We cut and trim formed steel parts for car makers, inside their own press shops. We build our equipment ourselves, and our crews set it up and look after it on site. We need a gantry-mounted robot cell for fibre laser cutting, which trims edges and pierces holes in chassis parts such as subframes. It runs two shifts indoors, among metal dust and spatter.

One person loads parts by hand while nothing can move or cut near them. The beam is of class 4, so each site gives us a closed, interlocked room. The laser source, chiller and drive cabinet are ours already and stand beside the cell. The cutting head is a bought 3 kW unit of about 5 kg, with a fibre socket, gas, water and its own 20 mm height follower. Our fitters must be able to change any drive without taking the robot down. It is a middle-priced product: cost matters, but a stopped line costs more.

| Need | Target or limit |
|---|---|
| Volume | 60 cells a year |
| Part | up to 1.2 x 1.9 x 0.6 m, 25 kg; vertical cuts anywhere on it |
| Robot | six axes; 20 kg, centred 100 mm in front of an ISO 9409-1-50-4-M6 flange |
| Cut position, part to part | within 0.3 mm |
| Loading | part wholly outside the guards, by 0.5 m or more |
| Wait from loading until the part is ready to cut | 10 s at most |
| Floor space and headroom | 8 x 8 m, 3.6 m |
| Mass | 5.5 t at most |
| Supply | 400 V three-phase, 9 kW without laser and chiller |
| Gaps a person could pass at the guards | 200 mm at most |
| Drives | each changed with the robot in place |

---

## What the part and the bay ask

The far corner of a 1.2 x 1.9 m part, the 20 kg load and the 8 m bay size the cell. The 0.3 mm limit sizes the frame. For the load cases I estimate the links at 46 kg (upper arm), 18 kg (elbow), 18 kg (forearm) and 5 kg (wrist).

## Move the part or move the arm

| Option | At the brief's limits | Result |
|---|---|---|
| Arm slides along the beam between two fixed tables | two openings of 4.52 m and two 0.98 m legs make 11 m; 0.1 mm of slide error over a 0.4 m beam grows to 0.6 mm at a nozzle 2.5 m away | too wide, too loose |
| Arm fixed at mid-beam, part on a floor trolley | 6.91 m over the foot plates; the trolley can be pinned | chosen |

The trolley travels from 785 mm behind the cutting place to 3,785 mm in front of it. At the front its deck ends 565 mm outside the light curtain.

## A portal that doesn't twist

With the arm stretched level, the load turns the beam by about 1.3 kN m: 1,090 N m at the shoulder, plus 107 kg at its 180 mm offset. Half goes to each column, 2.8 m away. The nozzle is then 2.5 m from the beam's axis, and a 300 x 300 x 10 mm box would let it move by 0.23 mm. At rest that repeats from part to part, but in quick moves it shows as sway. A 400 x 400 x 12 mm box lets it move 0.08 mm, so I take that, on 300 x 300 x 10 mm columns. These bend under the same load and add about 0.1 mm.

The arm needs a milled seat. Milling it on a 6 m beam asks for a very large machine, so the seat is on a short riser, which is milled alone and then bolted to two pads under the beam.

## An arm that stays narrow

The shoulder is 1,870 mm over the floor. Upper arm and forearm are 875 and 900 mm long, which gives 1,955 mm from axis 1 to the wrist. The legs' inner faces are 305 mm beyond that.

A motor in line with axis 2 would end 355 mm from the arm's middle (55 to the reducer's face, 80 reducer, 220 motor). With the motor beside the reducer and a toothed belt between them, the cover ends at 190 mm. Axes 3 and 5 follow the same idea. The price is that their brakes hold through belts, which must be changed by hours. A torn belt or a removed motor would let the arm drop on a fitter, so each of these three axes needs a second spring brake, on its reducer's input shaft. Its size and supply have to be worked out, and it will widen the arm, as under 4 mm is free beyond the pulleys. With a reducer out, or motor 4 or 6, no brake holds the links beyond, so these must be propped first.

The belt of axis 2 pulls 2,800 N m / 145.6 / 0.038 m / 0.8 = 630 N at its peak; its grade carries 1,000 N.

| Axis | Needs, N m | Motor x ratio, N m | Reducer, N m |
|---|---|---|---|
| 1 | 780, for 4 rad/s² at 195 kg m² | 8 x 132.3 = 1,058 | 980 |
| 2 | 1,090 | 8 x 194.1 = 1,553 | 1,225 |
| 3 | 342 | 4.8 x 145.2 = 697 | 600 |
| 4 | 42 | 1.3 x 75 = 97.5 | 76 |
| 5 | 42 | 1.3 x 80 = 104 | 63 |
| 6 | 20, load 100 mm off the axis | 0.7 x 50 = 35 | 25 |

The needs of axes 2 to 5 are weight at the longest lever. Axis 2: (46 x 0.5 + 18 x 0.875 + 18 x 1.325 + 5 x 1.775 + 20 x 1.987) x 9.81. With a fifth lost on the way, every motor still covers its axis.

The bearing of axis 4 carries about 283 N m at rest and allows about 580, so the controller limits acceleration. The reducers' own bearings carry axes 1 to 3, with a ball bearing on the far side of axes 2 and 3. Four M16 bolts on a 350 mm square hold the base.

## A trolley that is pinned, not just parked

Rack and pinion bring the trolley in, but backlash and wheel play would go straight into the cut. The right wheels guide with 0.3 mm of play on an 80 mm rail head. The left ones have 4 mm, so the gauge may stray. At the cutting place two air-driven pins, one round and one diamond, 1,400 mm apart, enter hardened bushes with 0.03 mm of play.

The gear motor gives 1,200 N. With about 460 kg to move that is 2.6 m/s², so 3,785 mm at 0.5 m/s takes about 8 s, pins included.

## Sixty a year: saws, lasers and sand

Dies don't pay at this volume.

| Pieces | Material | Process, and what it asks |
|---|---|---|
| Portal, trolley frame, fence posts | S235 | sawn box section and laser-cut plate, welded; square or mitred ends |
| Cladding | DC01, mostly 1.5 mm | laser and brake; three covers a side keep each sheet under 3 m |
| Rails | S235 flat bar | sawn, welded, straightened |
| Deck; fixture plate | 5052; S235, both 12 mm | laser-cut, then drilled and reamed |
| Base; turret | cast iron; ductile iron | sand-cast round cores, milled |
| Upper arm, elbow, neck, wrist housing | A356 | the same; draft, and 3 mm of stock on milled faces |
| Wrist body, gear cover, head plate | 6061 | milled |
| Spur gears | 16MnCr5 | hobbed, case-hardened |
| Wheels; axles | C45; 42CrMo4 | turned |
| Dished arm covers, lead guide | PA12 | powder-printed, no tool |

I buy the motors, reducers, belts, bearings, seals, rack, index cylinders, light curtains and cutting head.

## Leads inside, fibre outside

Motor and encoder leads climb the left leg, run along trays and end in three plugs on the outside of the arm's base. From there they pass through the hollow joints.

The fibre can't take those bends. It runs with gas and water in a corrugated conduit outside the arm, in bends of 200 mm radius. The conduit is locked at the soffit, at axes 2 and 3 and over the head, so no slack passes between spans. For its sake the controller holds axes 4 and 6 to 200 degrees each way.

The trolley's cable lies in an energy chain inside the right rail.

## Putting it up and keeping it up

The columns are anchored, the beam is bolted on and the knee braces are welded in. The riser follows. The arm is built and mastered on the bench, lifted to the riser and located by a round and a diamond pin. Then come rails, trolley, stops, fence and light curtains, and the head last.

Motor 1 is meant to tilt out through the hatch in the base. Motors 2 to 5 lie behind screwed covers, and motor 6 behind the wrist's cap.

## Verdicts, and what I gave up

| Target | Verdict |
|---|---|
| 60 cells a year | processes chosen for it; not costed |
| Part size and reach | reach met: the lowest far corner, nozzle down and wrist over the part, needs 1,639 of 1,775 mm from the shoulder; a point 0.7 m over the fixture plate, under the base, folds the elbow 133 of 145 degrees. Low cuts beside tall walls, and paths with the conduit, to be tested |
| Six axes, 20 kg | to be checked with the second brakes, whose weight isn't in the sums yet; without them met at rest, where axis 2 is tightest, 1,090 of 1,225 N m |
| 0.3 mm | missed as drawn: one 15.8 mm pin in a 16 mm hole centres the part, and the clamps' 10 mm studs in 12 mm holes let its far end shift 1 mm either way. The fixture needs a closer pin and a second, diamond one at the far end; then to be tested |
| Part outside the guards | met; the deck itself clears the posts by 525 mm |
| Nothing moves or cuts near the loader | open. As planned, the trolley trips the curtain on its way out, which stops arm and laser until the reset, and it runs only while a button is held. The curtain's distance has to be worked out from the arm's stopping time. The mesh ends at 1,200 mm, under the 1,400 mm of ISO 13857, so posts and mesh must be taller |
| 10 s | not shown: travel and pins take about 8 s, and the station's reset comes on top; the whole has to be timed |
| 8 x 8 x 3.6 m | met, 6.91 x 7.01 x 3.20 m |
| 5.5 t | planned at 4.8 t, the sum of the pieces without the second brakes; to be weighed |
| 9 kW | to be tested: the motors' rated outputs add up to 8.35 kW and the 24 V supply takes 0.24 kW, with losses on top; but the trolley stands while the arm cuts |
| Gaps of 200 mm | met: grilles of 260 mm leave about 40 of the 300 mm in front of each leg, and 74 of the 334 mm behind it; the widest gap is the 150 mm under the mesh |
| Drives changed in place | missed for motors 2, 3 and 5 until second brakes hold the arm; the other motors and reducers to be tested; missed for the reducer of axis 1, which comes out only once the arm is lowered. It carries the whole arm, and I see no cheap cure; a question for the buyer: may the arm come down for this one part? |
| Two shifts in dust and spatter | not shown: the bearings in the arm's joints are sealed and the castings' holes plugged, but the trolley's wheel bearings are listed without seals and need them, the life of reducers and belts has to be worked out, and the plastic conduit and covers tried under spatter |
| Middle price | not costed; needs quotes and working hours |

Without the grilles a person could pass those slots and break no light curtain, so each of the four posts beside a leg carries one, framed and all of one size. The fence doesn't stop the beam, so the cell must never run outside its interlocked room.

No arm axis has a hard stop. Safety-rated zones in the controller keep the arm off the portal and take the last 25 degrees of axis 2.

At 175 degrees a second motor 2 turns at 5,660 rpm, far above the 3,000 rpm at which it gives its 2.5 kW, so full torque and full speed don't come together.

I haven't yet put the second brakes into the model that follows. They keep people from harm, so I won't release the cell until they are in, along with the taller fence and the fixture's new pins. Nor will I before the buyer has agreed that the arm may come down for the reducer of axis 1.

design.py (build123d, millimetres) builds the pieces and their assembly, and ends with product, the parts list, where each made piece names the folder of its shop programs. Its other words: bodies: what moves as one, the first standing still; joins: how the copies of a body hold; joints: a tree, each at 0 in the pose drawn; stops: copies that meet at the end of a range; couples: gears, screws, belts and cables; cables: drawn only; order: each copy with the way it comes from, and how far; show: about six seconds of the product at work; stands: false if it is held, hung or bolted down; mounted: what a wall, door or bench holds; yearly: how many are made in a year; spec: the ratings, loads, sizes and flows of such a product; drives: what moves each axis; tools: tool points with their payload. Part 1 of 6:

FILE: design.py
"""Portal-hung six-axis fibre laser cutting cell."""
import functools
import math
from bisect import bisect
from itertools import accumulate

from build123d import *


# ---------------------------------------------------------------- portal
WIDTH, HEIGHT, DEPTH = 6480, 3200, 1130
OPEN_W, OPEN_H = 4520, 2550
LEG_W, LEG_X = (WIDTH - OPEN_W) / 2, (WIDTH + OPEN_W) / 4
FOOT_W, FOOT_D, FOOT_T, FOOT_AT = 1480, 1580, 25, (2715, -100)
FRAME_Y, COLUMN_X = 130, 2800  # the steel frame stands to the rear of the cladding's middle
SKIN, SKIN_R = 1.5, 6  # cladding sheet and its inner bend radius
LIP = SKIN + SKIN_R
COLUMN, BEAM, LOWER_BOX, BRACE = (300, 300, 10), (400, 400, 12), (200, 200, 6), (150, 150, 6)  # box sections
HOOP_BAR, HANGER = (80, 40, 5), (40, 40, 3)
TRAY, TRAY_L, TRAY_X, TRAY_Y, TRAY_FOOT = (100, 50, 2), 1500, 880, 450, 1100  # cable trays: where those on the hoops begin and lie, and those on the columns begin
BEAM_L, LOWER_BOX_H, BRACE_RUN = 6000, 1000, 380
BEAM_TOP = HEIGHT - SKIN - HOOP_BAR[1]
BEAM_LOW = BEAM_TOP - BEAM[1]
JOINT_PLATE, JOINT_BOLTS = (400, 540, 20), (300, 470)
COLUMN_H = BEAM_LOW - 2 * JOINT_PLATE[2] - FOOT_T
SEAT_W, SEAT_T = 460, 28
RISER_FLANGE, RISER_PAD, RISER_BOLTS = (590, 340, 20), (70, 340, 25), (520, 260)  # the riser is machined by itself and bolted to two pads under the beam
RISER_H = BEAM_LOW - RISER_PAD[2] - RISER_FLANGE[2] - OPEN_H - SEAT_T
COVER_PITCH, COVER_GAP = 2160, 3  # three covers a side, as no sheet is longer than 3 m
HOOP_X, HOOP_ROW, HOOP_L = (1080, 2180), 20, 1110
STAY_BAR, STAY_X, TOP_STAY_X = (40, 40, 4), (360, 1620), 2700  # light hoops between the main ones, and a bar under the covers' tops over each leg
HOOP_HOLES = (542, 480, 60)  # for the covers' rims, the soffits and the covers' tops; marked through the sheets, drilled and tapped on the welded beam
COVER_RIM, COVER_HOLE = 40, 6.5
SHELL_H = OPEN_H - FOOT_T
SHELL_RIM, SHELL_FOOT, SHELL_SCREW = 32, 45, 25
SHELL_FOOT_Y, SHELL_NUT_H, SHELL_NUT_IN, CLINCH_HOLE = (-450, 0, 450), (150, 1260, 2370), 18, {5: 6.4, 6: 8.75}
PROUD, FACET = 30, 23  # the leg's front stands out between two facets
FACET_L = (PROUD - LIP + SKIN_R * math.cos(math.radians(FACET))) / math.sin(math.radians(FACET))
FRONT_HALF = LEG_W / 2 - SKIN - SKIN_R * math.sin(math.radians(FACET)) - FACET_L * math.cos(math.radians(FACET))
MITRE_LOW = 2602
PANEL_T, RIDGE_X, RIDGE_OUT, PANEL_SLOPE, PANEL_FOLD, PANEL_NARROW = 2, -255, 105, 8, 45, 156
PANEL = [(RIDGE_X, 225), (420, 225), (420, 885), (50, 1100), (50, 1860), (420, 2130), (420, 2990), (RIDGE_X, 2518)]
TRIM_T, TRIM = 3, [(-415, 2130), (-330, 2130), (-330, 2420), (418, 2940), (418, 3198), (-415, 2604)]
TRIM_STUDS = [(-355, 2200), (-130, 2585), (330, 2903)]
RIB_T, RIB_HALF, RIB_SCREW, RIB_H = 3, 220, 190, (290, 2250)
SOCKET_SPOTS, STOP_H = [(x, h) for x in (270, 380) for h in (200, 320)], 1300  # on the rear covers, outward from the column
CABLE_HOLE, CABLE_H = 8, 20  # for a light curtain's cable, at the foot of the front and the rear cover
DOOR_Y, DOOR_H, DOOR_GAP, DOOR_RIM, PIVOT_IN = (-250, 400), (220, 1220), 2, 22, 12  # the door's seam
LATCH_Y, LATCH_H, KEY_BELOW = -190, 708, 65
OUTER_DOOR = (230, 850)  # the like door in the right leg's outer side stands so much further forward and up
DOOR_SWING = 2 * math.degrees(math.atan((PIVOT_IN + DOOR_GAP) / PIVOT_IN))
GEAR_PLATE, GEAR_PLATE_SCREWS = (280, 500, 5), (160, 460)

# ---------------------------------------------------------------- track, trolley, fixture
GAUGE, RAIL_L, RAIL_JOINT = 1590, 3400, -1500  # two lengths a rail
RAIL_FOOT, RAIL_WEB, RAIL_HEAD = (150, 10), (10, 110), (80, 15)
RAIL_H = RAIL_FOOT[1] + RAIL_WEB[1] + RAIL_HEAD[1]
RAIL_WELD = 7  # leg of the fillets that join the web to the foot and the head
RAIL_ANCHORS = [200 + 600 * k for k in range(6)]
RAIL_DOWELS, RAIL_DOWEL = [(-25, 0), (25, 0)], (8, 30)  # they line up the heads at the joint
STOP_W, STOP_TALL, STOP_L, STOP_SCREWS, BUFFER_D, BUFFER_L, BUFFER_STUD = 60, 70, 150, (50, 110), 60, 40, 28
TREAD_D, FLANGE_D, WHEEL_W, WHEEL_Y = 70, 110, 108, 890
GROOVES = (RAIL_HEAD[0] + 4, RAIL_HEAD[0] + 0.3)  # the left wheels let the gauge stray; the right ones guide
AXLE_H = RAIL_H + TREAD_D / 2
TRAVEL = [RAIL_JOINT + way * (RAIL_L - STOP_L - BUFFER_L - WHEEL_Y - TREAD_D / 2) for way in (-1, 1)]
DECK_W, DECK_L, DECK_T, DECK_TUBE, CROSS_Y = 1470, 2220, 12, (50, 70, 6), 420
DECK_LOW = AXLE_H + DECK_TUBE[1] / 2
DECK_SCREW_X = (-620, -270, 270, 620)
DECK_SCREWS = [(x, way * y) for x in DECK_SCREW_X for y in (CROSS_Y, DECK_L / 2 - DECK_TUBE[0] / 2) for way in (-1, 1)]
RACK, RACK_LOW, RACK_SCREWS, PINION_D = (24, 22, 4800), 16, range(150, 2400, 300), 72  # module 2
DRIVE_X, DRIVE_H, DRIVE_PCD, DRIVE_PILOT, DRIVE_T = DECK_W / 2 - 20, RACK_LOW + RACK[1] + PINION_D / 2, 132, 80, 10
DRIVE_FLANGE, DRIVE_SET, PINION_W, CLIP_X, CLIP_D, CLIP_SCREW = 110, 1.5, 20, 365, 12, 13.5  # the motor is set up or down to the rack; a clip holds its cable
CHAIN_TRAY, CHAIN_TRAY_L, CHAIN_X, STRAP, STRAP_Y = (205, 15, 1.5), 2750, 594, (40, 3), (150, 1375, 2600)  # low enough for the gear motor and the rack's screws to pass over
CHAIN_R, CHAIN_H, CHAIN_FOOT, CHAIN_SCREWS = 75, 19, (42, 30, 4.5), 31  # the energy chain lies on its side
CHAIN_INSIDE = (18, 13)  # the motor's cable and the earth core lie side by side in it
# At the cutting place two air cylinders beside the left rail shoot a round and a diamond pin up into bushes in the trolley
INDEX_X, INDEX_Y, INDEX_T, INDEX_PLATE, INDEX_LUG = -650, 700, 12, (110, 120), (110, 70)
INDEX_BODY, INDEX_BORE, INDEX_STROKE, INDEX_FOOT, INDEX_SCREWS = 54, 40, 20, (96, 10), (36, 76)
INDEX_PIN, INDEX_NOSE, INDEX_BUSH, INDEX_HEAD = 15, (12, 6), 22, (26, 4)  # headed drill bush DIN 172 A 15 x 16
PLATE_W, PLATE_L, PLATE_T, WAIST_W, WAIST_L = 1280, 2160, 12, 600, 720
PLATE_TOP = DECK_LOW + DECK_T + PLATE_T
PLATE_SLOTS = [((-120, -660), 700, 150), ((30, -330), 400, 110), ((0, 120), 300, 110), ((0, 480), 360, 110), ((120, 790), 640, 110)]
PLATE_SCREWS, PLATE_DOWELS = (900, 1100), [(0, -130), (0, 300)]
EARTH_WAY, EARTH_HOLE = (120, 500), 18  # the fixture's earth lead comes up through the deck and a slot of the plate
HANDLE_SPAN, HANDLE_H = 240, 80
HANDLES = [(0, -960, 0), (0, 1010, 0), *((x, y, 90) for x in (-560, 560) for y in (-700, 780))]
POST_AT, POST_D, POST_H, POST_HEAD = (-500, -830), 44, 250, (80, 12)
SUPPORT_THREAD = 22  # depth of the M10 holes
REST, REST_FOOT, REST_AT = (50, 50, 90), (90, 10), (-250, -220)
BRIDGE_AT, BRIDGE_SPAN, BRIDGE_T = (-430, -445), 100, 20
PAD, PADS, PAD_TURNS = (120, 100, 50), [(300, -895), (330, 980)], (0, 180)

# ---------------------------------------------------------------- fence
FENCE_POST, FENCE_H, FENCE_FOOT = (80, 80, 3), 1300, (180, 10)
FENCE_X, FENCE_Y, GATE_X = 2570, (-2110, -1030, 940, 2020), 925
MESH_LOW, MESH_H, MESH_T, MESH_CELL, MESH_WIRE, MESH_RIM = 150, 1050, 2, (102, 52), 5, 8
CURTAIN, CURTAIN_LOW, CURTAIN_L, CURTAIN_CAP = 50, 120, 1080, 24
GAP_L, GAP_FRAME, GAP_MESH_T = 260, (40, 40, 3), 5  # a framed grille from each run to its leg
STATION, STATION_H, STATION_PLATE, STATION_SCREWS = (40, 220, 34), 1100, (40, 240, 6), [(0, -98), (0, 98)]
STATION_SPOT = (-OPEN_W / 2, -4200)  # its post stands beside the loading place, with the track and the cell in sight, and out of reach from inside (ISO 13857)

# ---------------------------------------------------------------- arm: axes and pose
SHOULDER = (-180, -680)  # axis 2, from axis 1 and the base's face
UPPER_L, FORE_L, WRIST_L = 875, 900, 112
POSE = (15, -10, -116.5, 22, -45, 155)  # of each link against the one before
BEAM_AXIS, NOZZLE, STROKE = 100, 235, 20

# Servo motors: flange, flange thickness, length, pilot, bolt circle, screw, shaft, shaft length, key
SERVO_25 = (100, 12, 220, 95, 115, 8, 19, 45, 6)
SERVO_15 = (100, 12, 185, 95, 115, 8, 19, 45, 6)
SERVO_04 = (60, 7, 130, 50, 70, 5, 14, 30, 5)
# Cycloidal reducers, from the output face
CYCLOID_1 = dict(od=250, body=200, low=24, high=49, length=73, pcd=226, screw=10, screws=12, carrier=170, out_pcd=138, bolt=12, bolts=9, hollow=64)
CYCLOID_2 = dict(od=221, body=186, low=45, high=65, length=80, pcd=204, screw=10, screws=16, carrier=160, out_pcd=130, bolt=12, bolts=15, hollow=0)
CYCLOID_3 = dict(od=183, body=151, low=42, high=58, length=69.5, pcd=169, screw=8, screws=16, carrier=125, out_pcd=100, bolt=10, bolts=12, hollow=0)
# Hollow strain wave units of sizes 32, 25 and 20, from the flange's seat
WAVE_4 = dict(od=147, flange=11, pcd=132, screw=5, body=115, depth=32.5, out=25, length=65.5, bore=36, shaft=44, out_d=97, out_pcd=72, outs=12, out_m=5, in_d=54, in_pcd=45, in_m=4)
WAVE_5 = dict(od=115, flange=9, pcd=102, screw=4, body=90, depth=27.5, out=21, length=55.5, bore=29, shaft=35, out_d=76, out_pcd=57, outs=12, out_m=4, in_d=42, in_pcd=35.5, in_m=3)
WAVE_6 = dict(od=95, flange=8, pcd=84, screw=3, body=74, depth=25.5, out=19, length=51.5, bore=21, shaft=26, out_d=62, out_pcd=46, outs=8, out_m=4, in_d=34, in_pcd=27.5, in_m=3)
# Belts, HTD 5M: teeth of the belt, of the reducer's pulley and of the motor's, and width
BELT_2, BELT_3, BELT_5 = (142, 48, 36, 25), (150, 36, 30, 25), (133, 36, 36, 9)
BELT_PITCH, BELT_BACK, BELT_LAND = 5, 1.17, 0.57
BELT_TOOTH = [(0.58, 1.94), (1.07, 1.61), (1.44, 0.97), (1.5, 0)]
# Spur pairs: module, pinion's teeth, wheel's teeth
SPUR_1, SPUR_4, BACKLASH = (2, 20, 72), (1.5, 32, 48), 0.08
STOCK = 3  # on machined faces of castings
CARRIER_SEAT = 4  # so deep a link takes the carrier of its cycloidal reducer
OUTPUT_RECESS, SPIGOT_L, SPIGOT_LEAD = (5, 2), 1.8, 0.3  # a strain wave unit's output is bored so much wider than its shaft and so deep; the link's spigot centres in it
# Over the back of reducers 2 and 3: the floor of the input cover, its seal, its bearing
INPUT_FLANGE, INPUT_FLOOR, INPUT_SEAL, INPUT_BEARING, INPUT_HUB, BEARING_UP, PULLEY_UP = 3, (1.5, 8), (22, 35, 7), (20, 32, 10), 40, 20, 13
# Mastering: at each axis two reamed holes, one in each link, take a gauge's pins when the axis stands at 0 (axes 2 and 3: at -90, with the far cover off)
MASTER_D, MASTER_DEEP, MASTER_R = 4, 5, 85
MASTER_1, MASTER_4, MASTER_5, MASTER_6 = (-414, -450), (140, 162), (-54, -40), (70, 8)  # along the axis, in the inner and in the outer link
HOLDER_SCREWS, HOLDER_FOOT, HOLDER_UP, HOLDER_W, HOLDER_TURN = 66, 5, 37, 36, 60  # the hose holders on the far covers swivel on axes 2 and 3; the second stands at about half the elbow's angle
CONDUIT, FIBRE_R = 34, 200  # corrugated conduit NW 29, and the least radius of the fibre in it

# Base, from its face downward
BASE_FLANGE, BASE_FLANGE_T, BASE_BOLTS, BASE_DOWELS = 420, 25, 350, [(0, -195), (0, 195)]
BASE_R, BASE_WALL, BASE_H, BASE_NECK_R, BASE_NECK_H = 178, 10, 400, 150, 426
BASE_BACK, BASE_BOX, BASE_BOX_H = 262, 118, 335
BULKHEAD, OUTPUT_1, MOTOR_1 = -305, -378, -257
HATCH, HATCH_H, HATCH_SCREWS, HATCH_T = (130, 186), -128, (152, 170), 5  # motor 1 tilts out through it
GREASE_H, GREASE_AT, GREASE_R, GREASE_MOUTH = -317, (195, 105), 112, 172.6  # the nipple and the vent plug: height, angles, where their ways turn up, and where they begin
CENTRES_1, CENTRES_4 = (m * (a + b) / 2 for m, a, b in (SPUR_1, SPUR_4))
BOARD, BOARD_SCREWS, BOARD_SPACER, BOARD_PLUGS = (100, 90, 1.6), (88, 78), 10, [(0, -25), (0, 25)]
SOCKET_PLATE, SOCKET_PLATE_SCREWS, SOCKET_PITCH, SOCKET_WAY = (70, 184, 4), (50, 164), 56, 50  # the arm's sockets stand outside, on the far side of the base's bulge
SOCKET_FLAT, SOCKET_FLAT_R = (205, 111.5, -132), 40  # the middle of the flat that is milled for their plate, and the radius at which it runs out

# Turret: z runs along axis 2
TURRET = [(*SHOULDER, 130), (-3, -724, -50), (20, -543, 110), (-75, -458, 25), (-175, -478, -70)]
TURRET_GAP = [(-400, -465), (-400, -900), (300, -900), (300, -535), (150, -535), (75, -568), (-85, -568), (-125, -512), (-152, -465)]
TURRET_ROOM = [(-102, -458, 12), (-72, -548, 12), (68, -548, 12), (98, -522, 12), (98, -458, 12)]
TURRET_WINDOW = [(-62, -478, 22), (-55, -535, 22), (40, -535, 20), (40, -478, 20)]
TURRET_SCREWS = [(-259, -587), (-106, -777), (88, -612), (-60, -446)]
TURRET_IN, TURRET_SEAT, TURRET_PAD, TURRET_RIM, TURRET_OUT = 84, 100, 130, 140, 190  # half widths
TURRET_CLAMPS = [(60, -600), (-130, -555), (-52, -660), (0, -620)]  # holes that hold it on the mill
COLLAR_D, COLLAR, HUB_D, HUB_TOP, TUBE_SEAT = 296, (-436, -495), 186, OUTPUT_1 + CARRIER_SEAT, 62
ROOT_OUT, ROOT_BOSS, ROOT_HALF = TURRET_SEAT - CYCLOID_2["low"], 24, 80  # the upper arm's face for the reducer, the metal under it, and its side
MOTOR_PLATE, MOTOR_PLATE_SCREWS, MOTOR_PAD, WINDOW = (164, 108, 10), (136, 24), 44, 108  # a key reaches these screws beside the belt
RIM_WALL, COVER_WALL = 8, 4

# Upper arm: x, from, to, half width, fullness
UPPER = [(-112, -112, 112, 80, 5), (10, -112, 112, 80, 5), (105, -110, 96, 80, 4.5), (190, -108, 86, 80, 4), (264, -109, 83, 80, 4), (335, -112, 95, 80, 4),
         (400, -115, 103, 105, 4.5), (470, -115, 109, 150, 5.5), (560, -112, 112, 195, 6), (720, -105, 105, 200, 6), (860, -112, 112, 200, 6), (987, -112, 112, 200, 6)]
UPPER_COVER = [(UPPER_L, 0, 104), (720, 1597, -1500), (545, 48, 54), (545, -48, 54), (720, -1597, -1500)]
UPPER_SCREWS = [(x, way * y) for x, y in ((625, 88), (824, 89)) for way in (-1, 1)]
UPPER_IN, UPPER_SEAT, UPPER_PAD, UPPER_RIM, UPPER_OUT, UPPER_WALL = 94, 110, 130, 142, 192, 9  # half widths and the wall
CROTCH, DIMPLE, DIMPLE_TIP, DIMPLE_DEEP = 650, (165, -62), (200, -56), 5
UPPER_CLAMPS, ELBOW_CLAMPS = [(x, way * y) for x, y in ((700, 60), (780, 45)) for way in (-1, 1)], [(-60, 65), (-60, -65), (80, 35), (80, -35)]  # holes that hold them on the mill
ELBOW_OUT, ELBOW_BOSS, ELBOW_HALF = UPPER_SEAT - CYCLOID_3["low"], 22, 90

# Elbow and forearm: x runs along axis 4
ELBOW = [(-99, -170, 105, 90, 5), (0, -170, 105, 90, 5), (90, -142, 105, 90, 5), (130, -116, 102, 90, 4), (152, -95, 95, 89, 3)]
ELBOW_CAP = [(-155, -105, 20, 60, 4), (-125, -148, 68, 78, 4.5), (-95, -169, 104, 89, 5)]
ELBOW_BACK, ELBOW_FRONT, SEAT_4, PLATE_4 = -95, 150, 128, 68
ELBOW_SCREWS = [(y, z) for y in (-138, 73) for z in (-58, 58)]
POSTS_4 = [(y, z) for y in (-104, 78) for z in (-24, 24)]
FITTED_D, FITTED_L, FITTED_DEEP, POST_THREAD = 8, 12, 5, 17  # shoulder screws in two opposite posts set the mesh of the gears
NIPPLE_3 = -60
NECK = [(149, -88, 88, 88, 2), (172, -88, 88, 88, 2), (215, -74, 74, 74, 2), (285, -62, 62, 62, 2), (350, -64, 64, 70, 2.4), (435, -70, 70, 86, 4), (496, -70, 70, 86, 4.5)]
NECK_BACK, NECK_END, NECK_FLANGE, NECK_CORE = SEAT_4 + WAVE_4["out"], 492, 14, 40
NECK_SEAL, NECK_SEAL_X = (33, 45, 7), NECK_BACK + 10  # it runs on the tube of axis 4; the floor of its seat
NECK_SCREWS, NECK_DOWELS, ACCESS_D = (104, 76), [(0, -72), (0, 72)], 14  # a key reaches the screws through the fork
HOUSING_HALF, FORK_X, FORK_R = 78, 725, 66
FORK_IN, FORK_BOSS, FORK_SEAT, FORK_PAD, FORK_RIM, FORK_COVER_T = 84, 48.5, 58, 80, 113, 3
HOUSING_SCREWS = [(x, way * y) for x, y in ((560, 68), (705, 68), (745, 66), (835, 59)) for way in (-1, 1)]
PADS_5 = [(x, y) for x in (520, 702) for y in (-20, 20)]
SMALL_PLATE_W, SMALL_PLATE_T = 70, 8
FORK_FLOOR, FORK_CLIP_X, FORK_CLIP_D, FORK_CLIP_SCREW = FORK_IN + 8, 735, 10, 13  # of the pockets in the cheeks; in the far one a clip holds the leads of axis 6

# Wrist body: x runs along axis 6
WRIST_R, WRIST_HALF, SNOUT_D, SNOUT_X, SEAT_6, WRIST_BACK = 68, 46, 96, 50, 80, -54
CAN_D, CAN_PCD, CAN_FLANGE, CAN_FRONT, CAN_WEB = 70, 80, (90, 6), 48, (6, 14)  # the housing of motor 6
STATOR, STACK = (60, 43, 33), (23, 41)  # outside, inside, rotor's bore; from, to
BRAKE_D, BRAKE_L, BRAKE_PCD, ENCODER_SPACER = 56, 32, 49, 10
ENCODER_X = CAN_WEB[0] - BRAKE_L - ENCODER_SPACER
TOOL_D, TOOL_PCD, TOOL_PILOT = 63, 50, 31.5  # ISO 9409-1-50-4-M6
HEAD_PLATE, HEAD_SCREWS, HEAD_DOWELS, FOLLOWER_W, FOLLOWER_FOOT = (116, 108, 12), (84, 92), [(-45, 0), (45, 0)], 92, 8
MAST_T, MAST_W, MAST_FROM, MAST_KNEE, MAST_TO, MAST_LEAN = 5, 88, 34, 66, 280, 15  # the bracket that holds the conduit's end over the head
MAST_WINDOW, MAST_SCREWS = (146, 46, 116), [(46, -30), (46, 30)]  # the window's length, width and middle

PITCH = {3: 0.5, 4: 0.7, 5: 0.8, 6: 1, 8: 1.25, 10: 1.5, 12: 1.75, 16: 2, 20: 2.5}
TAP_DRILL = {3: 2.5, 4: 3.3, 5: 4.2, 6: 5, 8: 6.8, 10: 8.5, 12: 10.2, 16: 14, 20: 17.5}
CLEAR = {3: 3.4, 4: 4.5, 5: 5.5, 6: 6.6, 8: 9, 10: 11, 12: 13.5, 16: 17.5, 20: 22}
HEAD = {3: 5.5, 4: 7, 5: 8.5, 6: 10, 8: 13, 10: 16, 12: 18, 16: 24, 20: 30}
KEY = {3: 2.5, 4: 3, 5: 4, 6: 5, 8: 6, 10: 8, 12: 10, 16: 14, 20: 17}
WASHER = {6: (6.4, 12, 1.6), 8: (8.4, 16, 1.6), 20: (21, 37, 3)}  # ISO 7089
LARGE_WASHER = {6: (6.4, 17, 3), 10: (10.5, 30, 2.5)}  # DIN 7349, ISO 7093
SINK = 2.24  # a countersunk head, in diameters
ROOT_FILLET = 0.8  # in hardened pieces
LEAD_IN, FIT, PRESS, TIGHT = 0.8, 0.04, 0.05, 0.02  # chamfer of seats; play of a pilot; interference of a pressed tube; that of a bearing's outer ring or a dowel, and a dowel's play
MIDDLE = [(0, 0)]
ALONG_X, ALONG_Y = Plane.YZ, Plane.ZX  # spots are (y, z) and (z, x)


# ================================================================ modelling helpers
def ring(count, pcd, start=0, at=(0, 0)):
    return [(at[0] + pcd / 2 * math.cos(a), at[1] + pcd / 2 * math.sin(a)) for a in (math.radians(start + 360 * k / count) for k in range(count))]


def case_ring(u, start=0, at=(0, 0)):
    """The screws of a cycloidal reducer's case."""
    return ring(u["screws"], u["pcd"], start, at)


def output_ring(u, start=0):
    return ring(u["bolts"], u["out_pcd"], start)


def corners(w, h, at=(0, 0)):
    return [(at[0] + i * w / 2, at[1] + j * h / 2) for i, j in ((1, 1), (-1, 1), (-1, -1), (1, -1))]


def oblong(w, h, r, at=(0, 0)):
    return [(x, y, r) for x, y in corners(w - 2 * r, h - 2 * r, at)]


def outline(lobes, grow=0):
    """A closed line, anticlockwise, round circles (x, y, r) and along their tangents; a negative r is a hollow."""
    lobes = [(Vector(x, y), r + grow) for x, y, r in lobes]
    normals = []
    for (a, ra), (b, rb) in zip(lobes, lobes[1:] + lobes[:1]):
        way, lean = (b - a).normalized(), (ra - rb) / (b - a).length
        normals.append(way * lean + Vector(way.Y, -way.X) * math.sqrt(1 - lean * lean))
    edges = []
    for k, (c, r) in enumerate(lobes):
        come, go, (d, rd) = normals[k - 1], normals[k], lobes[(k + 1) % len(lobes)]
        edges += [Edge.make_tangent_arc(c + come * r, Vector(-come.Y, come.X), c + go * r), Edge.make_line(c + go * r, d + go * rd)]
    return Face(Wire(edges))


def polygon(points):
    return Face(Wire.make_polygon([(x, y, 0) for x, y in points]))


def slab(face, z0, z1, on=Plane.XY, mode=Mode.ADD):
    extrude(on.offset(z0) * face, amount=z1 - z0, dir=on.z_dir, mode=mode)


def block(x0, x1, y0, y1, z0, z1, mode=Mode.ADD):
    add(Solid.make_box(abs(x1 - x0), abs(y1 - y0), abs(z1 - z0), Plane((min(x0, x1), min(y0, y1), min(z0, z1)))), mode=mode)


def rod(d, z0, z1, spots=MIDDLE, on=Plane.XY, mode=Mode.ADD):
    add([(on * Pos(x, y, min(z0, z1))) * Solid.make_cylinder(d / 2, abs(z1 - z0)) for x, y in spots], mode=mode)


def bore(d, z0, z1, spots=MIDDLE, on=Plane.XY):
    rod(d, z0, z1, spots, on, Mode.SUBTRACT)


def turned(profile, spots=MIDDLE, on=Plane.XY, mode=Mode.ADD):
    """Revolves a profile of (diameter, z) about each spot."""
    solid = Solid.revolve(Face(Wire.make_polygon([(d / 2, 0, z) for d, z in profile])), 360, Axis.Z)
    add([(on * Pos(x, y, 0)) * solid for x, y in spots], mode=mode)


def seat(d, mouth, floor, spots=MIDDLE, on=Plane.XY):
    """A fitting bore with its lead-in."""
    way = math.copysign(LEAD_IN, floor - mouth)
    turned([(0, mouth), (d + 2 * LEAD_IN, mouth), (d, mouth + way), (d, floor), (0, floor)], spots, on, Mode.SUBTRACT)


def tapped(d, mouth, end, spots=MIDDLE, on=Plane.XY):
    """A blind thread, drilled three pitches deeper."""
    deeper = end + math.copysign(3 * PITCH[d], end - mouth)
    turned([(0, mouth), (d, mouth), (d, end), (TAP_DRILL[d], end), (TAP_DRILL[d], deeper), (0, deeper)], spots, on, Mode.SUBTRACT)


def countersunk(d, mouth, end, spots, on=Plane.XY):
    sink = math.copysign((SINK * d - CLEAR[d]) / 2, end - mouth)
    turned([(0, mouth), (SINK * d, mouth), (CLEAR[d], mouth + sink), (CLEAR[d], end), (0, end)], spots, on, Mode.SUBTRACT)


def spigot(u, face, way):
    """The profile of a link's spigot, from its bore round to its root: it stands on that face, points that way, and clears the unit's shaft."""
    d, tip = u["shaft"] + OUTPUT_RECESS[0] - FIT, face + way * SPIGOT_L
    return [(u["shaft"] + 2, face), (u["shaft"] + 2, tip), (d - 2 * SPIGOT_LEAD, tip), (d, tip - way * SPIGOT_LEAD), (d, face)]


def master_hole(face, spot, on=Plane.XY):
    """A blind mastering hole in a face that lies so far from the link's middle."""
    inward = -math.copysign(1, face)
    bore(MASTER_D, face - 3 * inward, face + MASTER_DEEP * inward, [spot], on)


def drafted(lobes, half, slope=1.2):
    """An outline that has its sizes at both sides and grows toward the parting between them."""
    grow = half * math.tan(math.radians(slope))
    return Solid.make_loft([Pos(0, 0, z) * outline(lobes, g).outer_wire() for z, g in ((-half, 0), (0, grow), (half, 0))], ruled=True)


def flange(on, a, b, angle, leg, t=SKIN, r=SKIN_R, slant=0):
    """Bends a flange from the edge a to b of a sheet that lies on that plane, left of the edge. leg: its length, or (at a, at b); slant: how far its end at a leans in."""
    a, b = on.from_local_coords((*a, 0)), on.from_local_coords((*b, 0))
    way = (b - a).normalized()
    hinge = Axis(a + on.z_dir * (t + r if angle > 0 else -r), way * -math.copysign(1, angle))
    add(Solid.revolve(Face(Wire.make_polygon([a, b, b + on.z_dir * t, a + on.z_dir * t])), abs(angle), hinge))
    out, (at_a, at_b) = way.cross(on.z_dir), leg if isinstance(leg, tuple) else (leg, leg)
    add(Solid.extrude(Face(Wire.make_polygon([a, a + out * at_a + way * slant, b + out * at_b, b])), on.z_dir * t).rotate(hinge, abs(angle)))


def box_tube(size, z0, z1):
    w, h, wall = size
    slab(outline(oblong(w, h, 2 * wall)) - outline(oblong(w - 2 * wall, h - 2 * wall, wall)), z0, z1)


def mitre(at, angle, away):
    """Saws off a tube's end through z = at, tilted about y."""
    add(Pos(0, 0, at) * Rot(0, angle, 0) * Pos(-400, -400, min(0, away * 800)) * Solid.make_box(800, 800, 800), mode=Mode.SUBTRACT)


def section(x, y0, y1, z0, z1, n, slope):
    """The outline across X at x. n: 2 an ellipse, 6 nearly square. Both halves lean in from the parting at z = 0 by slope."""
    y, half, edges = (y0 + y1) / 2, (y1 - y0) / 2, []
    for high in (z1, z0):
        lean = min(slope * abs(high), 0.6 * half)
        turns = [k * math.pi / 400 for k in range(401)]
        rise = [abs(math.sin(t)) ** (2 / n) if 0 < k < 400 else 0 for k, t in enumerate(turns)]
        fine = [Vector(x, y + (half - lean * r) * math.copysign(abs(math.cos(t)) ** (2 / n), math.cos(t)), high * r) for t, r in zip(turns, rise)]
        run = [0, *accumulate((b - a).length for a, b in zip(fine, fine[1:]))]
        spots = [(bisect(run, s := run[-1] * k / 12) - 1, s) for k in range(1, 12)]
        points = [fine[0], *(fine[i] + (fine[i + 1] - fine[i]) * ((s - run[i]) / (run[i + 1] - run[i])) for i, s in spots), fine[-1]]
        ways = [Vector(0, -lean, way * high).normalized() * (run[-1] / 12) for way in (1, -1)]
        edges.append(Edge.make_spline(points, ways, parameters=list(range(13)), scale=False))
    return Wire(edges)


def barrel(row, depth):
    """Rows that close an end as a barrel about z."""
    x, y0, y1, half, n = row
    y = (y0 + y1) / 2
    return [(x + depth * (1 - math.sqrt(1 - f * f)), y + (y0 - y) * f, y + (y1 - y) * f, half * (1 - (1 - f) ** 4 * 1.3), n) for f in (0.12, 0.2, 0.3, 0.4, 0.5, 0.6, 0.7, 0.8, 0.87, 0.93, 0.97, 0.99, 1)]


def even(rows, count):
    """Rows at even steps, on curves that pass through the given ones and never overshoot them."""
    steps = [math.hypot(b[0] - a[0], max(abs(v - u) for u, v in zip(a[1:4], b[1:4]))) for a, b in zip(rows, rows[1:])]
    rates = [[(v - u) / h for u, v in zip(a, b)] for a, b, h in zip(rows, rows[1:], steps)]
    slopes = [rates[0], *([2 * p * q / (p + q) if p * q > 0 else 0 for p, q in zip(a, b)] for a, b in zip(rates, rates[1:])), rates[-1]]
    out = []
    for i in range(count):
        s, k = i * sum(steps) / (count - 1), 0
        while k < len(steps) - 1 and s > steps[k]:
            s, k = s - steps[k], k + 1
        t, h = s / steps[k], steps[k]
        out.append([(1 + 2 * t) * (1 - t) ** 2 * a + t * (1 - t) ** 2 * h * p + t * t * (3 - 2 * t) * b + t * t * (t - 1) * h * q for a, b, p, q in zip(rows[k], rows[k + 1], slopes[k], slopes[k + 1])])
    return out


def body(rows, wall=0.0, start=0, end=0, count=14, draft=1.5):
    """A smooth solid along X through rows (x, y0, y1, half width, fullness); with wall, the room inside it. start, end: the radius of a barrel there."""
    near = lambda rows: [(rows[max(k - 1, 0)], rows[min(k + 1, len(rows) - 1)]) for k in range(len(rows))]
    rows = [(r[0], *(r[i] + way * wall * math.hypot(1, (b[i] - a[i]) / (b[0] - a[0])) for i, way in ((1, 1), (2, -1), (3, -1))), r[4]) for r, (a, b) in zip(rows, near(rows))]
    if start:
        rows = barrel((rows[0][0] + wall, *rows[0][1:]), start - wall) + rows[1:]
    if end:
        rows = rows[:-1] + barrel((rows[-1][0] - wall, *rows[-1][1:]), wall - end)[::-1]
    rows = even(rows, count)
    steep = [min(math.hypot(1, max(abs(b[1] - a[1]), abs(b[2] - a[2])) / (b[0] - a[0])), 4) for a, b in near(rows)]
    return Solid.make_loft([section(x, y0, y1, -half, half, n, math.tan(math.radians(draft)) * s) for (x, y0, y1, half, n), s in zip(rows, steep)])


def gear_face(module, teeth):
    """An involute spur gear with a tooth on +x."""
    pitch, base, root, tip = (module * teeth / 2 * k + add_on for k, add_on in ((1, 0), (math.cos(math.radians(20)), 0), (1, -1.25 * module), (1, module)))
    involute = lambda r: math.tan(a := math.acos(min(base / r, 1))) - a
    half = lambda r: (math.pi * module / 2 - BACKLASH) / (2 * pitch) + involute(pitch) - involute(r)
    polar = lambda r, a: Vector(r * math.cos(a), r * math.sin(a))
    radii, edges = (root, (root + 2 * pitch) / 3, tip), []
    for k in range(teeth):
        a, b = 2 * math.pi * k / teeth, 2 * math.pi * (k + 1) / teeth
        edges += [Edge.make_three_point_arc(*(polar(r, a - half(r)) for r in radii)), Edge.make_three_point_arc(polar(tip, a - half(tip)), polar(tip, a), polar(tip, a + half(tip))),
                  Edge.make_three_point_arc(*(polar(r, a + half(r)) for r in radii[::-1])), Edge.make_line(polar(root, a + half(root)), polar(root, b - half(root)))]
    return Face(Wire(edges))


def belt_run(belt):
    """Pitch radii of the reducer's and the motor's pulley, their distance, and the lean of the runs."""
    teeth, n1, n2, _ = belt
    r1, r2, centres = n1 * BELT_PITCH / (2 * math.pi), n2 * BELT_PITCH / (2 * math.pi), teeth * BELT_PITCH / 2
    for _ in range(8):
        lean = math.asin((r1 - r2) / centres)
        centres = (teeth * BELT_PITCH - r1 * (math.pi + 2 * lean) - r2 * (math.pi - 2 * lean)) / (2 * math.cos(lean))
    return r1, r2, centres, lean


def belt_point(belt, s, h):
    """The point s along the belt, clockwise from the top of the reducer's pulley, and h outside the pitch line."""
    r1, r2, centres, a = belt_run(belt)
    run, wrap = centres * math.cos(a), r2 * (math.pi - 2 * a)
    if s < run:
        return (r1 + h) * math.sin(a) + s * math.cos(a), (r1 + h) * math.cos(a) - s * math.sin(a)
    if s < run + wrap:
        t = math.pi / 2 - a - (s - run) / r2
        return centres + (r2 + h) * math.cos(t), (r2 + h) * math.sin(t)
    if s < 2 * run + wrap:
        s -= run + wrap
        return centres + (r2 + h) * math.sin(a) - s * math.cos(a), -(r2 + h) * math.cos(a) - s * math.sin(a)
    t = a - math.pi / 2 - (s - 2 * run - wrap) / r1
    return (r1 + h) * math.cos(t), (r1 + h) * math.sin(t)


def pulley_turns(belt):
    """The angles at which the reducer's and the motor's pulley have a groove under a tooth of the belt."""
    _, _, centres, _ = belt_run(belt)
    (x1, y1), (x2, y2) = (belt_point(belt, (k + 0.5) * BELT_PITCH, 0) for k in (belt[0] - 3, int(centres / BELT_PITCH) + 3))
    return math.degrees(math.atan2(y1, x1)), math.degrees(math.atan2(y2, x2 - centres))


BELT_2_LEAN = 44
MOTOR_2 = ring(1, 2 * belt_run(BELT_2)[2], BELT_2_LEAN, SHOULDER)[0]
MOTOR_3 = (UPPER_L - belt_run(BELT_3)[2], 0)
MOTOR_5 = (FORE_L - belt_run(BELT_5)[2], 0)
PLATE_2_SCREWS, PLATE_3_SCREWS = corners(*MOTOR_PLATE_SCREWS, MOTOR_2), corners(*MOTOR_PLATE_SCREWS[::-1], MOTOR_3)
JOURNAL_PCD, JOURNAL_PILOT, JOURNAL_D, JOURNAL_BEARING = 124, 100, 80, 100
WRIST_JOURNAL_PCD, WRIST_JOURNAL_PILOT, WRIST_JOURNAL_D, WRIST_BEARING = 92, 80, 60, 78
AXIS_3, AXIS_5 = [(UPPER_L, 0)], [(FORE_L, 0)]
FORK_CLIP_TAP = [(FORK_CLIP_X, FORK_CLIP_SCREW)]
HATCH_FACE = Plane((0, 0, HATCH_H), x_dir=(0, 1, 0), z_dir=(1, 0, 0))
GREASE_FACES = [Plane((0, 0, GREASE_H), z_dir=(*ring(1, 2, a)[0], 0)) for a in GREASE_AT]
GREASE_RISERS = [ring(1, 2 * GREASE_R, a)[0] for a in GREASE_AT]
GEAR_COVER_SCREWS = case_ring(CYCLOID_1)[2:-1]
SUNK_CASE_SCREWS, CASE_SINK = [case_ring(CYCLOID_1)[k] for k in (-1, 0, 1)], (18, 11)  # those under motor 1 are sunk in the base
COVER_DOWEL, COVER_DOWEL_TURN = (8, 24), 75  # a dowel and a diamond pin set the mesh of the gears and centre the seal
COVER_DOWELS = ring(2, CYCLOID_1["pcd"], COVER_DOWEL_TURN)
SOCKET_FACE, SOCKET_ROW = Plane(SOCKET_FLAT, x_dir=(1, 0, 0), z_dir=(0, 1, 0)), [(0, k * SOCKET_PITCH) for k in (0, 1, -1)]  # y runs down; motors 1 to 3, motors 4 to 6, signals
MASTER_2, MASTER_3 = (SHOULDER[0], SHOULDER[1] - MASTER_R), (UPPER_L, -MASTER_R)
FITTED_4 = POSTS_4[::3]
MOTOR_1_SCREWS = ring(4, SERVO_25[4], 45, (CENTRES_1, 0))


# ================================================================ arm: castings
BASE_DRAFT = math.tan(math.radians(1.2))


def base_box(grow=0):
    """The bulge at the base's rear, from the flange down."""
    rows = ((-20, BASE_BACK + 5.2, BASE_BOX), (-225, BASE_BACK + 1.5, BASE_BOX - 5), (-BASE_BOX_H, BASE_BACK - 24, BASE_BOX - 7))
    return Solid.make_loft([Pos(0, 0, z) * outline(oblong(x, 2 * half, 24, (x / 2, 0)), grow).outer_wire() for z, x, half in rows], ruled=True)


@functools.cache
def base_casting():
    """The outer body and the room in it."""
    with BuildPart() as outer:
        flange_foot = -BASE_FLANGE_T - 2
        add(Solid.make_loft([Pos(0, 0, z) * outline(oblong(BASE_FLANGE, BASE_FLANGE, 40), g).outer_wire() for z, g in ((flange_foot, 0), (STOCK, 0.7))], ruled=True))
        low = 2 * (BASE_R - (BASE_H + flange_foot) * BASE_DRAFT)
        turned([(0, -5), (2 * BASE_R + 12, -5), (2 * BASE_R + 12, flange_foot), (2 * BASE_R, flange_foot - 6), (low, 5 - BASE_H), (low - 10, -BASE_H),
                (2 * BASE_NECK_R + 1.2, -BASE_H), (2 * BASE_NECK_R, -BASE_NECK_H - STOCK), (0, -BASE_NECK_H - STOCK)])
        add(base_box())
        add(Solid.make_loft([Pos(0, 0, z) * outline(oblong(x, 2 * BASE_BOX + g, 24, (x / 2, 0))).outer_wire() for z, x, g in ((-20, BASE_BACK + 5.2, 0), (STOCK, BASE_BACK + 5.7, 1))], ruled=True))
    with BuildPart() as room:
        add(base_box(-BASE_WALL - 3))
        block(-400, 400, -400, 400, -BASE_BOX_H - 1, BASE_WALL - BASE_BOX_H, Mode.SUBTRACT)
        bore(2 * (BASE_R - 6), -BASE_BOX_H, BULKHEAD + 8)
        top, wide, neck = BULKHEAD + STOCK, 2 * (BASE_R - BASE_WALL), 2 * (BASE_NECK_R - 15)
        under, pilot = OUTPUT_1 + CYCLOID_1["high"] - STOCK, CYCLOID_1["body"] - 2 * STOCK
        turned([(0, STOCK), (wide, STOCK), (wide - 12, top + 4), (wide - 20, top), (pilot, top), (pilot, under), (wide - 26, under), (wide - 14, under - 6),
                (wide - 16, 17 - BASE_H), (wide - 28, 11 - BASE_H), (neck, 11 - BASE_H), (neck, -BASE_NECK_H - STOCK), (0, -BASE_NECK_H - STOCK)])
        slab(outline(oblong(*HATCH, 12)), BASE_BACK - 25, BASE_BACK + 6, HATCH_FACE)
    return outer.part, room.part


FLAT_START, FLAT_TOP = SOCKET_FLAT[0] - SOCKET_PLATE[0] / 2 - 2, SOCKET_FLAT[2] + SOCKET_PLATE[1] / 2 + 2


def make_base():
    outer, room = base_casting()
    with BuildPart() as base:
        add(outer)
        add(room, mode=Mode.SUBTRACT)
        block(-400, BASE_BACK, -400, 400, -BASE_NECK_H, 0, Mode.INTERSECT)  # the faces for the riser and the hatch, and the neck's end
        bore(CLEAR[16], 0, -40, corners(BASE_BOLTS, BASE_BOLTS))
        bore(34, -BASE_FLANGE_T, -40, corners(BASE_BOLTS, BASE_BOLTS))
        bore(12 + TIGHT, 0, -40, BASE_DOWELS)
        under = OUTPUT_1 + CYCLOID_1["high"]
        bore(310, BULKHEAD, BULKHEAD + 10)  # seat of the gear cover
        bore(CYCLOID_1["od"] + 4, under, under - 10)  # seat of the reducer
        seat(CYCLOID_1["body"], under, BULKHEAD)
        bore(CLEAR[10], BULKHEAD, under, case_ring(CYCLOID_1))
        bore(CASE_SINK[0], BULKHEAD, BULKHEAD - CASE_SINK[1], SUNK_CASE_SCREWS)
        bore(COVER_DOWEL[0] - TIGHT, BULKHEAD, under, COVER_DOWELS)
        slab(outline([(x, SOCKET_FLAT[1] + SOCKET_FLAT_R, SOCKET_FLAT_R) for x in (FLAT_START, BASE_BACK)]), -BASE_BOX_H, FLAT_TOP, mode=Mode.SUBTRACT)
        bore(SOCKET_WAY, -20, 0, SOCKET_ROW, SOCKET_FACE)
        bore(4, -14, 0, corners(*SOCKET_PLATE_SCREWS), SOCKET_FACE)
        master_hole(BASE_NECK_R, (0, MASTER_1[0]), ALONG_X)
        bore(5, BASE_BACK - 25, BASE_BACK, corners(*HATCH_SCREWS), HATCH_FACE)
        for face in GREASE_FACES:  # ways to the gear room and from it
            bore(10, GREASE_MOUTH - 14, BASE_R, on=face)
            turned([(0, GREASE_R - 5.6), (TAP_DRILL[10], GREASE_R - 3), (TAP_DRILL[10], BASE_R), (0, BASE_R)], on=face, mode=Mode.SUBTRACT)
        bore(6, BULKHEAD, GREASE_H, GREASE_RISERS)
    return base.part


def turret_pads(r):
    """They carry the motor plate."""
    ends = corners(MOTOR_PLATE_SCREWS[0], MOTOR_PAD, MOTOR_2)
    return [outline([(*a, r), (*b, r)]) for a, b in (ends[1:3], ends[::3])]


@functools.cache
def turret_casting():
    """The outer body, and the rooms that cores leave in it."""
    rim, floor = TURRET_RIM + STOCK, TURRET_IN + 11
    with BuildPart() as collar:
        turned([(0, COLLAR[0] + 4), (COLLAR_D - 14, COLLAR[0] + 4), (COLLAR_D, COLLAR[0] - 3), (COLLAR_D, COLLAR[1] + 3), (COLLAR_D - 14, COLLAR[1] - 4), (0, COLLAR[1] - 4)], on=ALONG_Y)
        add(drafted(oblong(400, COLLAR[0] - COLLAR[1], 5, (0, sum(COLLAR) / 2)), rim), mode=Mode.INTERSECT)
    with BuildPart() as hub:
        rod(HUB_D, HUB_TOP + 8, COLLAR[0] - 10, on=ALONG_Y)
        add(drafted(oblong(400, 200, 5, (0, HUB_TOP + STOCK - 1 - 100)), 95), mode=Mode.INTERSECT)
    with BuildPart() as outer:
        add(drafted(TURRET, rim))
        add(collar.part)
        add(hub.part)
    with BuildPart() as room:
        for way in (1, -1):  # a pocket in each cheek
            slab(outline(TURRET, -RIM_WALL), way * floor, way * rim)
        rod(14, -rim, rim, TURRET_SCREWS, mode=Mode.SUBTRACT)
        rod(CYCLOID_2["od"] + 2, 0, TURRET_SEAT + STOCK, [SHOULDER], mode=Mode.SUBTRACT)
        rod(JOURNAL_PCD + 24, 0, -TURRET_SEAT - STOCK, [SHOULDER], mode=Mode.SUBTRACT)
        for pad in turret_pads(11):
            slab(pad, 0, TURRET_PAD + STOCK, mode=Mode.SUBTRACT)
        slab(outline(TURRET_ROOM), 8 - TURRET_IN, TURRET_IN - 8)
        slab(outline(oblong(WINDOW, WINDOW - 2, 8, MOTOR_2)), 0, rim)
        slab(outline(TURRET_WINDOW), 0, -rim)
        rod(CYCLOID_2["body"] - 2 * STOCK, 0, rim, [SHOULDER])
        rod(JOURNAL_PILOT - 2 * STOCK, 0, -rim, [SHOULDER])
        slab(polygon(TURRET_GAP), -TURRET_IN, TURRET_IN)
        turned([(0, HUB_TOP + 6), (TUBE_SEAT - 2 * STOCK, HUB_TOP + 6), (TUBE_SEAT - 2 * STOCK, OUTPUT_1 - 22), (110, OUTPUT_1 - 26), (116, OUTPUT_1 - 45), (140, OUTPUT_1 - 75), (0, OUTPUT_1 - 75)], on=ALONG_Y)
    return outer.part, room.part


def make_turret():
    outer, room = turret_casting()
    with BuildPart() as turret:
        add(outer)
        add(room, mode=Mode.SUBTRACT)
        for way in (1, -1):  # rims for the covers
            block(-400, 400, -900, 0, way * TURRET_RIM, way * 200, Mode.SUBTRACT)
            tapped(5, way * TURRET_RIM, way * (TURRET_RIM - 12), TURRET_SCREWS)
        bore(CYCLOID_2["od"] + 6, TURRET_SEAT, TURRET_SEAT + 10, [SHOULDER])
        seat(CYCLOID_2["body"], TURRET_SEAT, 0, [SHOULDER])
        bore(CYCLOID_2["screw"], 0, TURRET_SEAT, case_ring(CYCLOID_2, BELT_2_LEAN, SHOULDER))
        for pad in turret_pads(12):
            slab(pad, TURRET_PAD, TURRET_PAD + 10, mode=Mode.SUBTRACT)
        tapped(8, TURRET_PAD, TURRET_PAD - 18, PLATE_2_SCREWS)
        bore(JOURNAL_PCD + 28, -TURRET_SEAT, -TURRET_SEAT - 10, [SHOULDER])
        seat(JOURNAL_PILOT, -TURRET_SEAT, 0, [SHOULDER])
        bore(6, 0, -TURRET_SEAT, ring(6, JOURNAL_PCD, 0, SHOULDER))
        bore(CLEAR[6], -TURRET_SEAT, TURRET_SEAT, TURRET_CLAMPS)
        bore(HUB_D + 2, HUB_TOP, HUB_TOP + 8, on=ALONG_Y)  # the hub meets reducer 1
        seat(CYCLOID_1["carrier"], HUB_TOP, OUTPUT_1, on=ALONG_Y)
        seat(TUBE_SEAT, OUTPUT_1, OUTPUT_1 - 26, on=ALONG_Y)
        tapped(12, OUTPUT_1, OUTPUT_1 - 24, output_ring(CYCLOID_1, 90), ALONG_Y)
        master_hole(COLLAR_D / 2, (MASTER_1[1], 0), ALONG_X)
        bore(MASTER_D, -TURRET_IN, -TURRET_SEAT, [MASTER_2])
    return turret.part


LEDGE_T, BEARING_RELIEF = 24, (95, 1.5)  # the seat's shoulder bears on the outer ring alone


def fork_gap(grow=0):
    return outline([(CROTCH - 30, 42, -30), (CROTCH - 30, -42, -30), (CROTCH - 75, -160, 10), (1100, -160, 10), (1100, 160, 10), (CROTCH - 75, 160, 10)], grow)

@functools.cache
def upper_arm_casting():
    rim, floor = UPPER_RIM + STOCK, UPPER_IN + 10
    with BuildPart() as outer:
        add(body(UPPER, start=112, end=112, count=40))
        block(-200, 1100, -200, 200, -rim, rim, Mode.INTERSECT)
    with BuildPart() as room:
        add(body(UPPER[:10], UPPER_WALL, start=112, count=30))
        block(-200, CROTCH + 10, -200, 200, 12 - rim, rim - 12, Mode.INTERSECT)
        slab(fork_gap(UPPER_WALL), -floor, floor, mode=Mode.SUBTRACT)
        rod(CYCLOID_2["carrier"] + 10, ROOT_OUT - ROOT_BOSS, 100, mode=Mode.SUBTRACT)  # bosses in the root
        rod(CYCLOID_2["body"] + 28, ROOT_OUT - 6, 100, mode=Mode.SUBTRACT)
        rod(JOURNAL_BEARING + 22, 28 - ROOT_HALF, -100, mode=Mode.SUBTRACT)
        for way in (1, -1):
            slab(outline(UPPER_COVER, -RIM_WALL - 2), way * floor, way * rim)
        for way in (1, -1):
            for x, y in UPPER_SCREWS:
                slab(outline([(x, y, 8), (x, math.copysign(115, y), 8)]), way * (floor - 4), way * rim, mode=Mode.SUBTRACT)
            slab(outline(oblong(62, 70, 10, (MOTOR_3[0] - 2, way * (WINDOW / 2 + 37)))), UPPER_PAD - LEDGE_T, UPPER_PAD + STOCK, mode=Mode.SUBTRACT)  # ledges of the motor plate
        rod(CYCLOID_3["od"] + 8, 0, UPPER_SEAT + STOCK, AXIS_3, mode=Mode.SUBTRACT)
        rod(JOURNAL_PCD + 24, 0, -UPPER_SEAT - STOCK, AXIS_3, mode=Mode.SUBTRACT)
        rod(CYCLOID_3["body"] - 2 * STOCK, 0, rim, AXIS_3)
        rod(JOURNAL_PILOT - 2 * STOCK, 0, -rim, AXIS_3)
        slab(fork_gap(), -UPPER_IN, UPPER_IN)
        rod(CYCLOID_2["body"] + 10, ROOT_OUT + CARRIER_SEAT, ROOT_HALF + 5)  # the reducer's case turns in this recess
        rod(60, 0, ROOT_HALF)
        rod(JOURNAL_BEARING - 14, 0, -ROOT_HALF - 5)
    return outer.part, room.part


def journal_bore(half):
    """Seat of the bearing and the seal in the far side of a link."""
    bore(JOURNAL_BEARING + 12, 1 - half, -half - 5)
    seat(JOURNAL_BEARING - TIGHT, 1 - half, 22 - half)
    bore(BEARING_RELIEF[0], 22 - half, 22 - half + BEARING_RELIEF[1])


def upper_ledges():
    """Where the motor plate lies."""
    return [outline(oblong(66, 34, 7, (MOTOR_3[0] - 2, way * MOTOR_PLATE_SCREWS[0] / 2))) for way in (1, -1)]


def dimple_outline():
    return outline([(*DIMPLE, 12), (*DIMPLE_TIP, 3.5)])


def make_upper_arm():
    outer, room = upper_arm_casting()
    with BuildPart() as arm:
        add(outer)
        add(room, mode=Mode.SUBTRACT)
        for way in (1, -1):
            block(-200, 1100, -200, 200, way * UPPER_RIM, way * 200, Mode.SUBTRACT)
            tapped(5, way * UPPER_RIM, way * (UPPER_RIM - 12), UPPER_SCREWS)
        for ledge in upper_ledges():
            slab(ledge, UPPER_PAD, UPPER_PAD + 12, mode=Mode.SUBTRACT)
        bore(8, UPPER_PAD, UPPER_PAD - 30, PLATE_3_SCREWS)
        seat(CYCLOID_2["carrier"], ROOT_OUT + CARRIER_SEAT, ROOT_OUT)
        bore(CYCLOID_2["bolt"], ROOT_OUT, ROOT_OUT - ROOT_BOSS, output_ring(CYCLOID_2))
        journal_bore(ROOT_HALF)
        bore(CYCLOID_3["od"] + 4, UPPER_SEAT, UPPER_SEAT + 10, AXIS_3)
        seat(CYCLOID_3["body"], UPPER_SEAT, 0, AXIS_3)
        bore(CYCLOID_3["screw"], 0, UPPER_SEAT, case_ring(CYCLOID_3, 0, AXIS_3[0]))
        bore(JOURNAL_PCD + 28, -UPPER_SEAT, -UPPER_SEAT - 10, AXIS_3)
        seat(JOURNAL_PILOT, -UPPER_SEAT, 0, AXIS_3)
        bore(6, 0, -UPPER_SEAT, ring(6, JOURNAL_PCD, 0, AXIS_3[0]))
        bore(CLEAR[6], -UPPER_SEAT, UPPER_SEAT, UPPER_CLAMPS)
        slab(dimple_outline(), ROOT_HALF - DIMPLE_DEEP, ROOT_HALF + 5, mode=Mode.SUBTRACT)  # a drop-shaped scoop with the core's vent
        bore(CLEAR[6], ROOT_HALF - 25, ROOT_HALF, [DIMPLE])
        master_hole(-ROOT_HALF, (MASTER_R, 0))
        bore(MASTER_D, -UPPER_IN, -UPPER_SEAT, [MASTER_3])
    return arm.part


def end_draft(rows):
    """It gives both ends of a body their draft."""
    x0, x1 = rows[0][0], rows[-1][0]
    return drafted(oblong(x1 - x0 - 4.2, 600, 5, ((x0 + x1) / 2, 0)), 95)


@functools.cache
def elbow_casting():
    wall = SEAT_4 - 16
    with BuildPart() as room:
        add(body(ELBOW, 8))
        block(wall, 200, -200, 200, -200, 200, Mode.SUBTRACT)
        rod(CYCLOID_3["carrier"] + 8, ELBOW_OUT - ELBOW_BOSS, 100, mode=Mode.SUBTRACT)
        rod(CYCLOID_3["body"] + 24, ELBOW_OUT - 4, 100, mode=Mode.SUBTRACT)
        rod(JOURNAL_BEARING + 20, 28 - ELBOW_HALF, -100, mode=Mode.SUBTRACT)
        rod(18, PLATE_4 - STOCK, wall, POSTS_4, ALONG_X, Mode.SUBTRACT)
        for y, z in ELBOW_SCREWS:
            slab(outline([(y, z, 9), (y + math.copysign(25, y), z + math.copysign(25, z), 9)]), ELBOW_BACK - 5, ELBOW_BACK + 22, ALONG_X, Mode.SUBTRACT)
        rod(CYCLOID_3["body"] + 8, ELBOW_OUT + CARRIER_SEAT, ELBOW_HALF + 5)
        rod(44, 0, ELBOW_HALF)
        rod(JOURNAL_BEARING - 14, 0, -ELBOW_HALF - 5)
        rod(WAVE_4["body"] - 2 * STOCK, wall - 5, ELBOW_FRONT, on=ALONG_X)
        rod(WAVE_4["od"] + 7, SEAT_4 + STOCK, ELBOW[-1][0], on=ALONG_X)
    return body(ELBOW) & end_draft(ELBOW), room.part


def make_elbow():
    outer, room = elbow_casting()
    with BuildPart() as elbow:
        add(outer)
        add(room, mode=Mode.SUBTRACT)
        block(ELBOW_BACK, ELBOW_FRONT, -200, 200, -200, 200, Mode.INTERSECT)
        seat(CYCLOID_3["carrier"], ELBOW_OUT + CARRIER_SEAT, ELBOW_OUT)
        bore(CYCLOID_3["bolt"], ELBOW_OUT, ELBOW_OUT - ELBOW_BOSS, output_ring(CYCLOID_3))
        journal_bore(ELBOW_HALF)
        bore(WAVE_4["od"] + 3, SEAT_4, SEAT_4 + 10, on=ALONG_X)
        seat(WAVE_4["body"], SEAT_4, SEAT_4 - 20, on=ALONG_X)
        bore(5, SEAT_4, SEAT_4 - 18, ring(12, WAVE_4["pcd"]), ALONG_X)
        bore(19, PLATE_4 - 10, PLATE_4, POSTS_4, ALONG_X)
        tapped(6, PLATE_4, PLATE_4 + POST_THREAD, POSTS_4, ALONG_X)
        bore(FITTED_D + TIGHT, PLATE_4, PLATE_4 + FITTED_DEEP, FITTED_4, ALONG_X)
        tapped(5, ELBOW_BACK, ELBOW_BACK + 12, ELBOW_SCREWS, ALONG_X)
        bore(10, 90, 110, [(0, NIPPLE_3)], ALONG_Y)
        bore(CLEAR[6], -ELBOW_HALF, ELBOW_HALF, ELBOW_CLAMPS)
        for x in (MASTER_R, MASTER_4[0]):
            master_hole(-ELBOW_HALF, (x, 0))
    return elbow.part


@functools.cache
def neck_casting():
    with BuildPart() as room:
        add(body(NECK, 8, count=16))
        block(NECK_BACK + NECK_FLANGE + 2, NECK_END - 20, -200, 200, -200, 200, Mode.INTERSECT)
        rod(NECK_CORE, NECK[0][0], NECK_BACK + 30, on=ALONG_X)
        rod(110, NECK_END - 30, NECK[-1][0], on=ALONG_X)
    return body(NECK, count=16) & end_draft(NECK), room.part


def make_forearm_neck():
    outer, room = neck_casting()
    with BuildPart() as neck:
        add(outer)
        add(room, mode=Mode.SUBTRACT)
        block(NECK_BACK, NECK_END, -200, 200, -200, 200, Mode.INTERSECT)
        turned([(0, NECK_BACK), (0, NECK_BACK - SPIGOT_L), *spigot(WAVE_4, NECK_BACK, -1)[2:]], on=ALONG_X)
        seat(NECK_SEAL[1], NECK_BACK - SPIGOT_L, NECK_SEAL_X, on=ALONG_X)
        spots = ring(WAVE_4["outs"], WAVE_4["out_pcd"])
        bore(CLEAR[5], NECK_BACK, NECK_BACK + 20, spots, ALONG_X)
        bore(10, NECK_BACK + NECK_FLANGE, NECK_BACK + 20, spots, ALONG_X)
        bore(8, NECK_END, NECK_END - 21, corners(*NECK_SCREWS), ALONG_X)
        bore(6 - TIGHT, NECK_END, NECK_END - 10, NECK_DOWELS, ALONG_X)
        master_hole(-NECK[0][3], (MASTER_4[1], 0))
    return neck.part


def housing_outline(grow=0):
    x0, y = NECK_END - STOCK + 12, HOUSING_HALF - 12
    return [(x0, y, 12 + grow), (x0, -y, 12 + grow), (FORK_X - 12, -y, 12 + grow), (FORE_L, 0, FORK_R + grow), (FORK_X - 12, y, 12 + grow)]
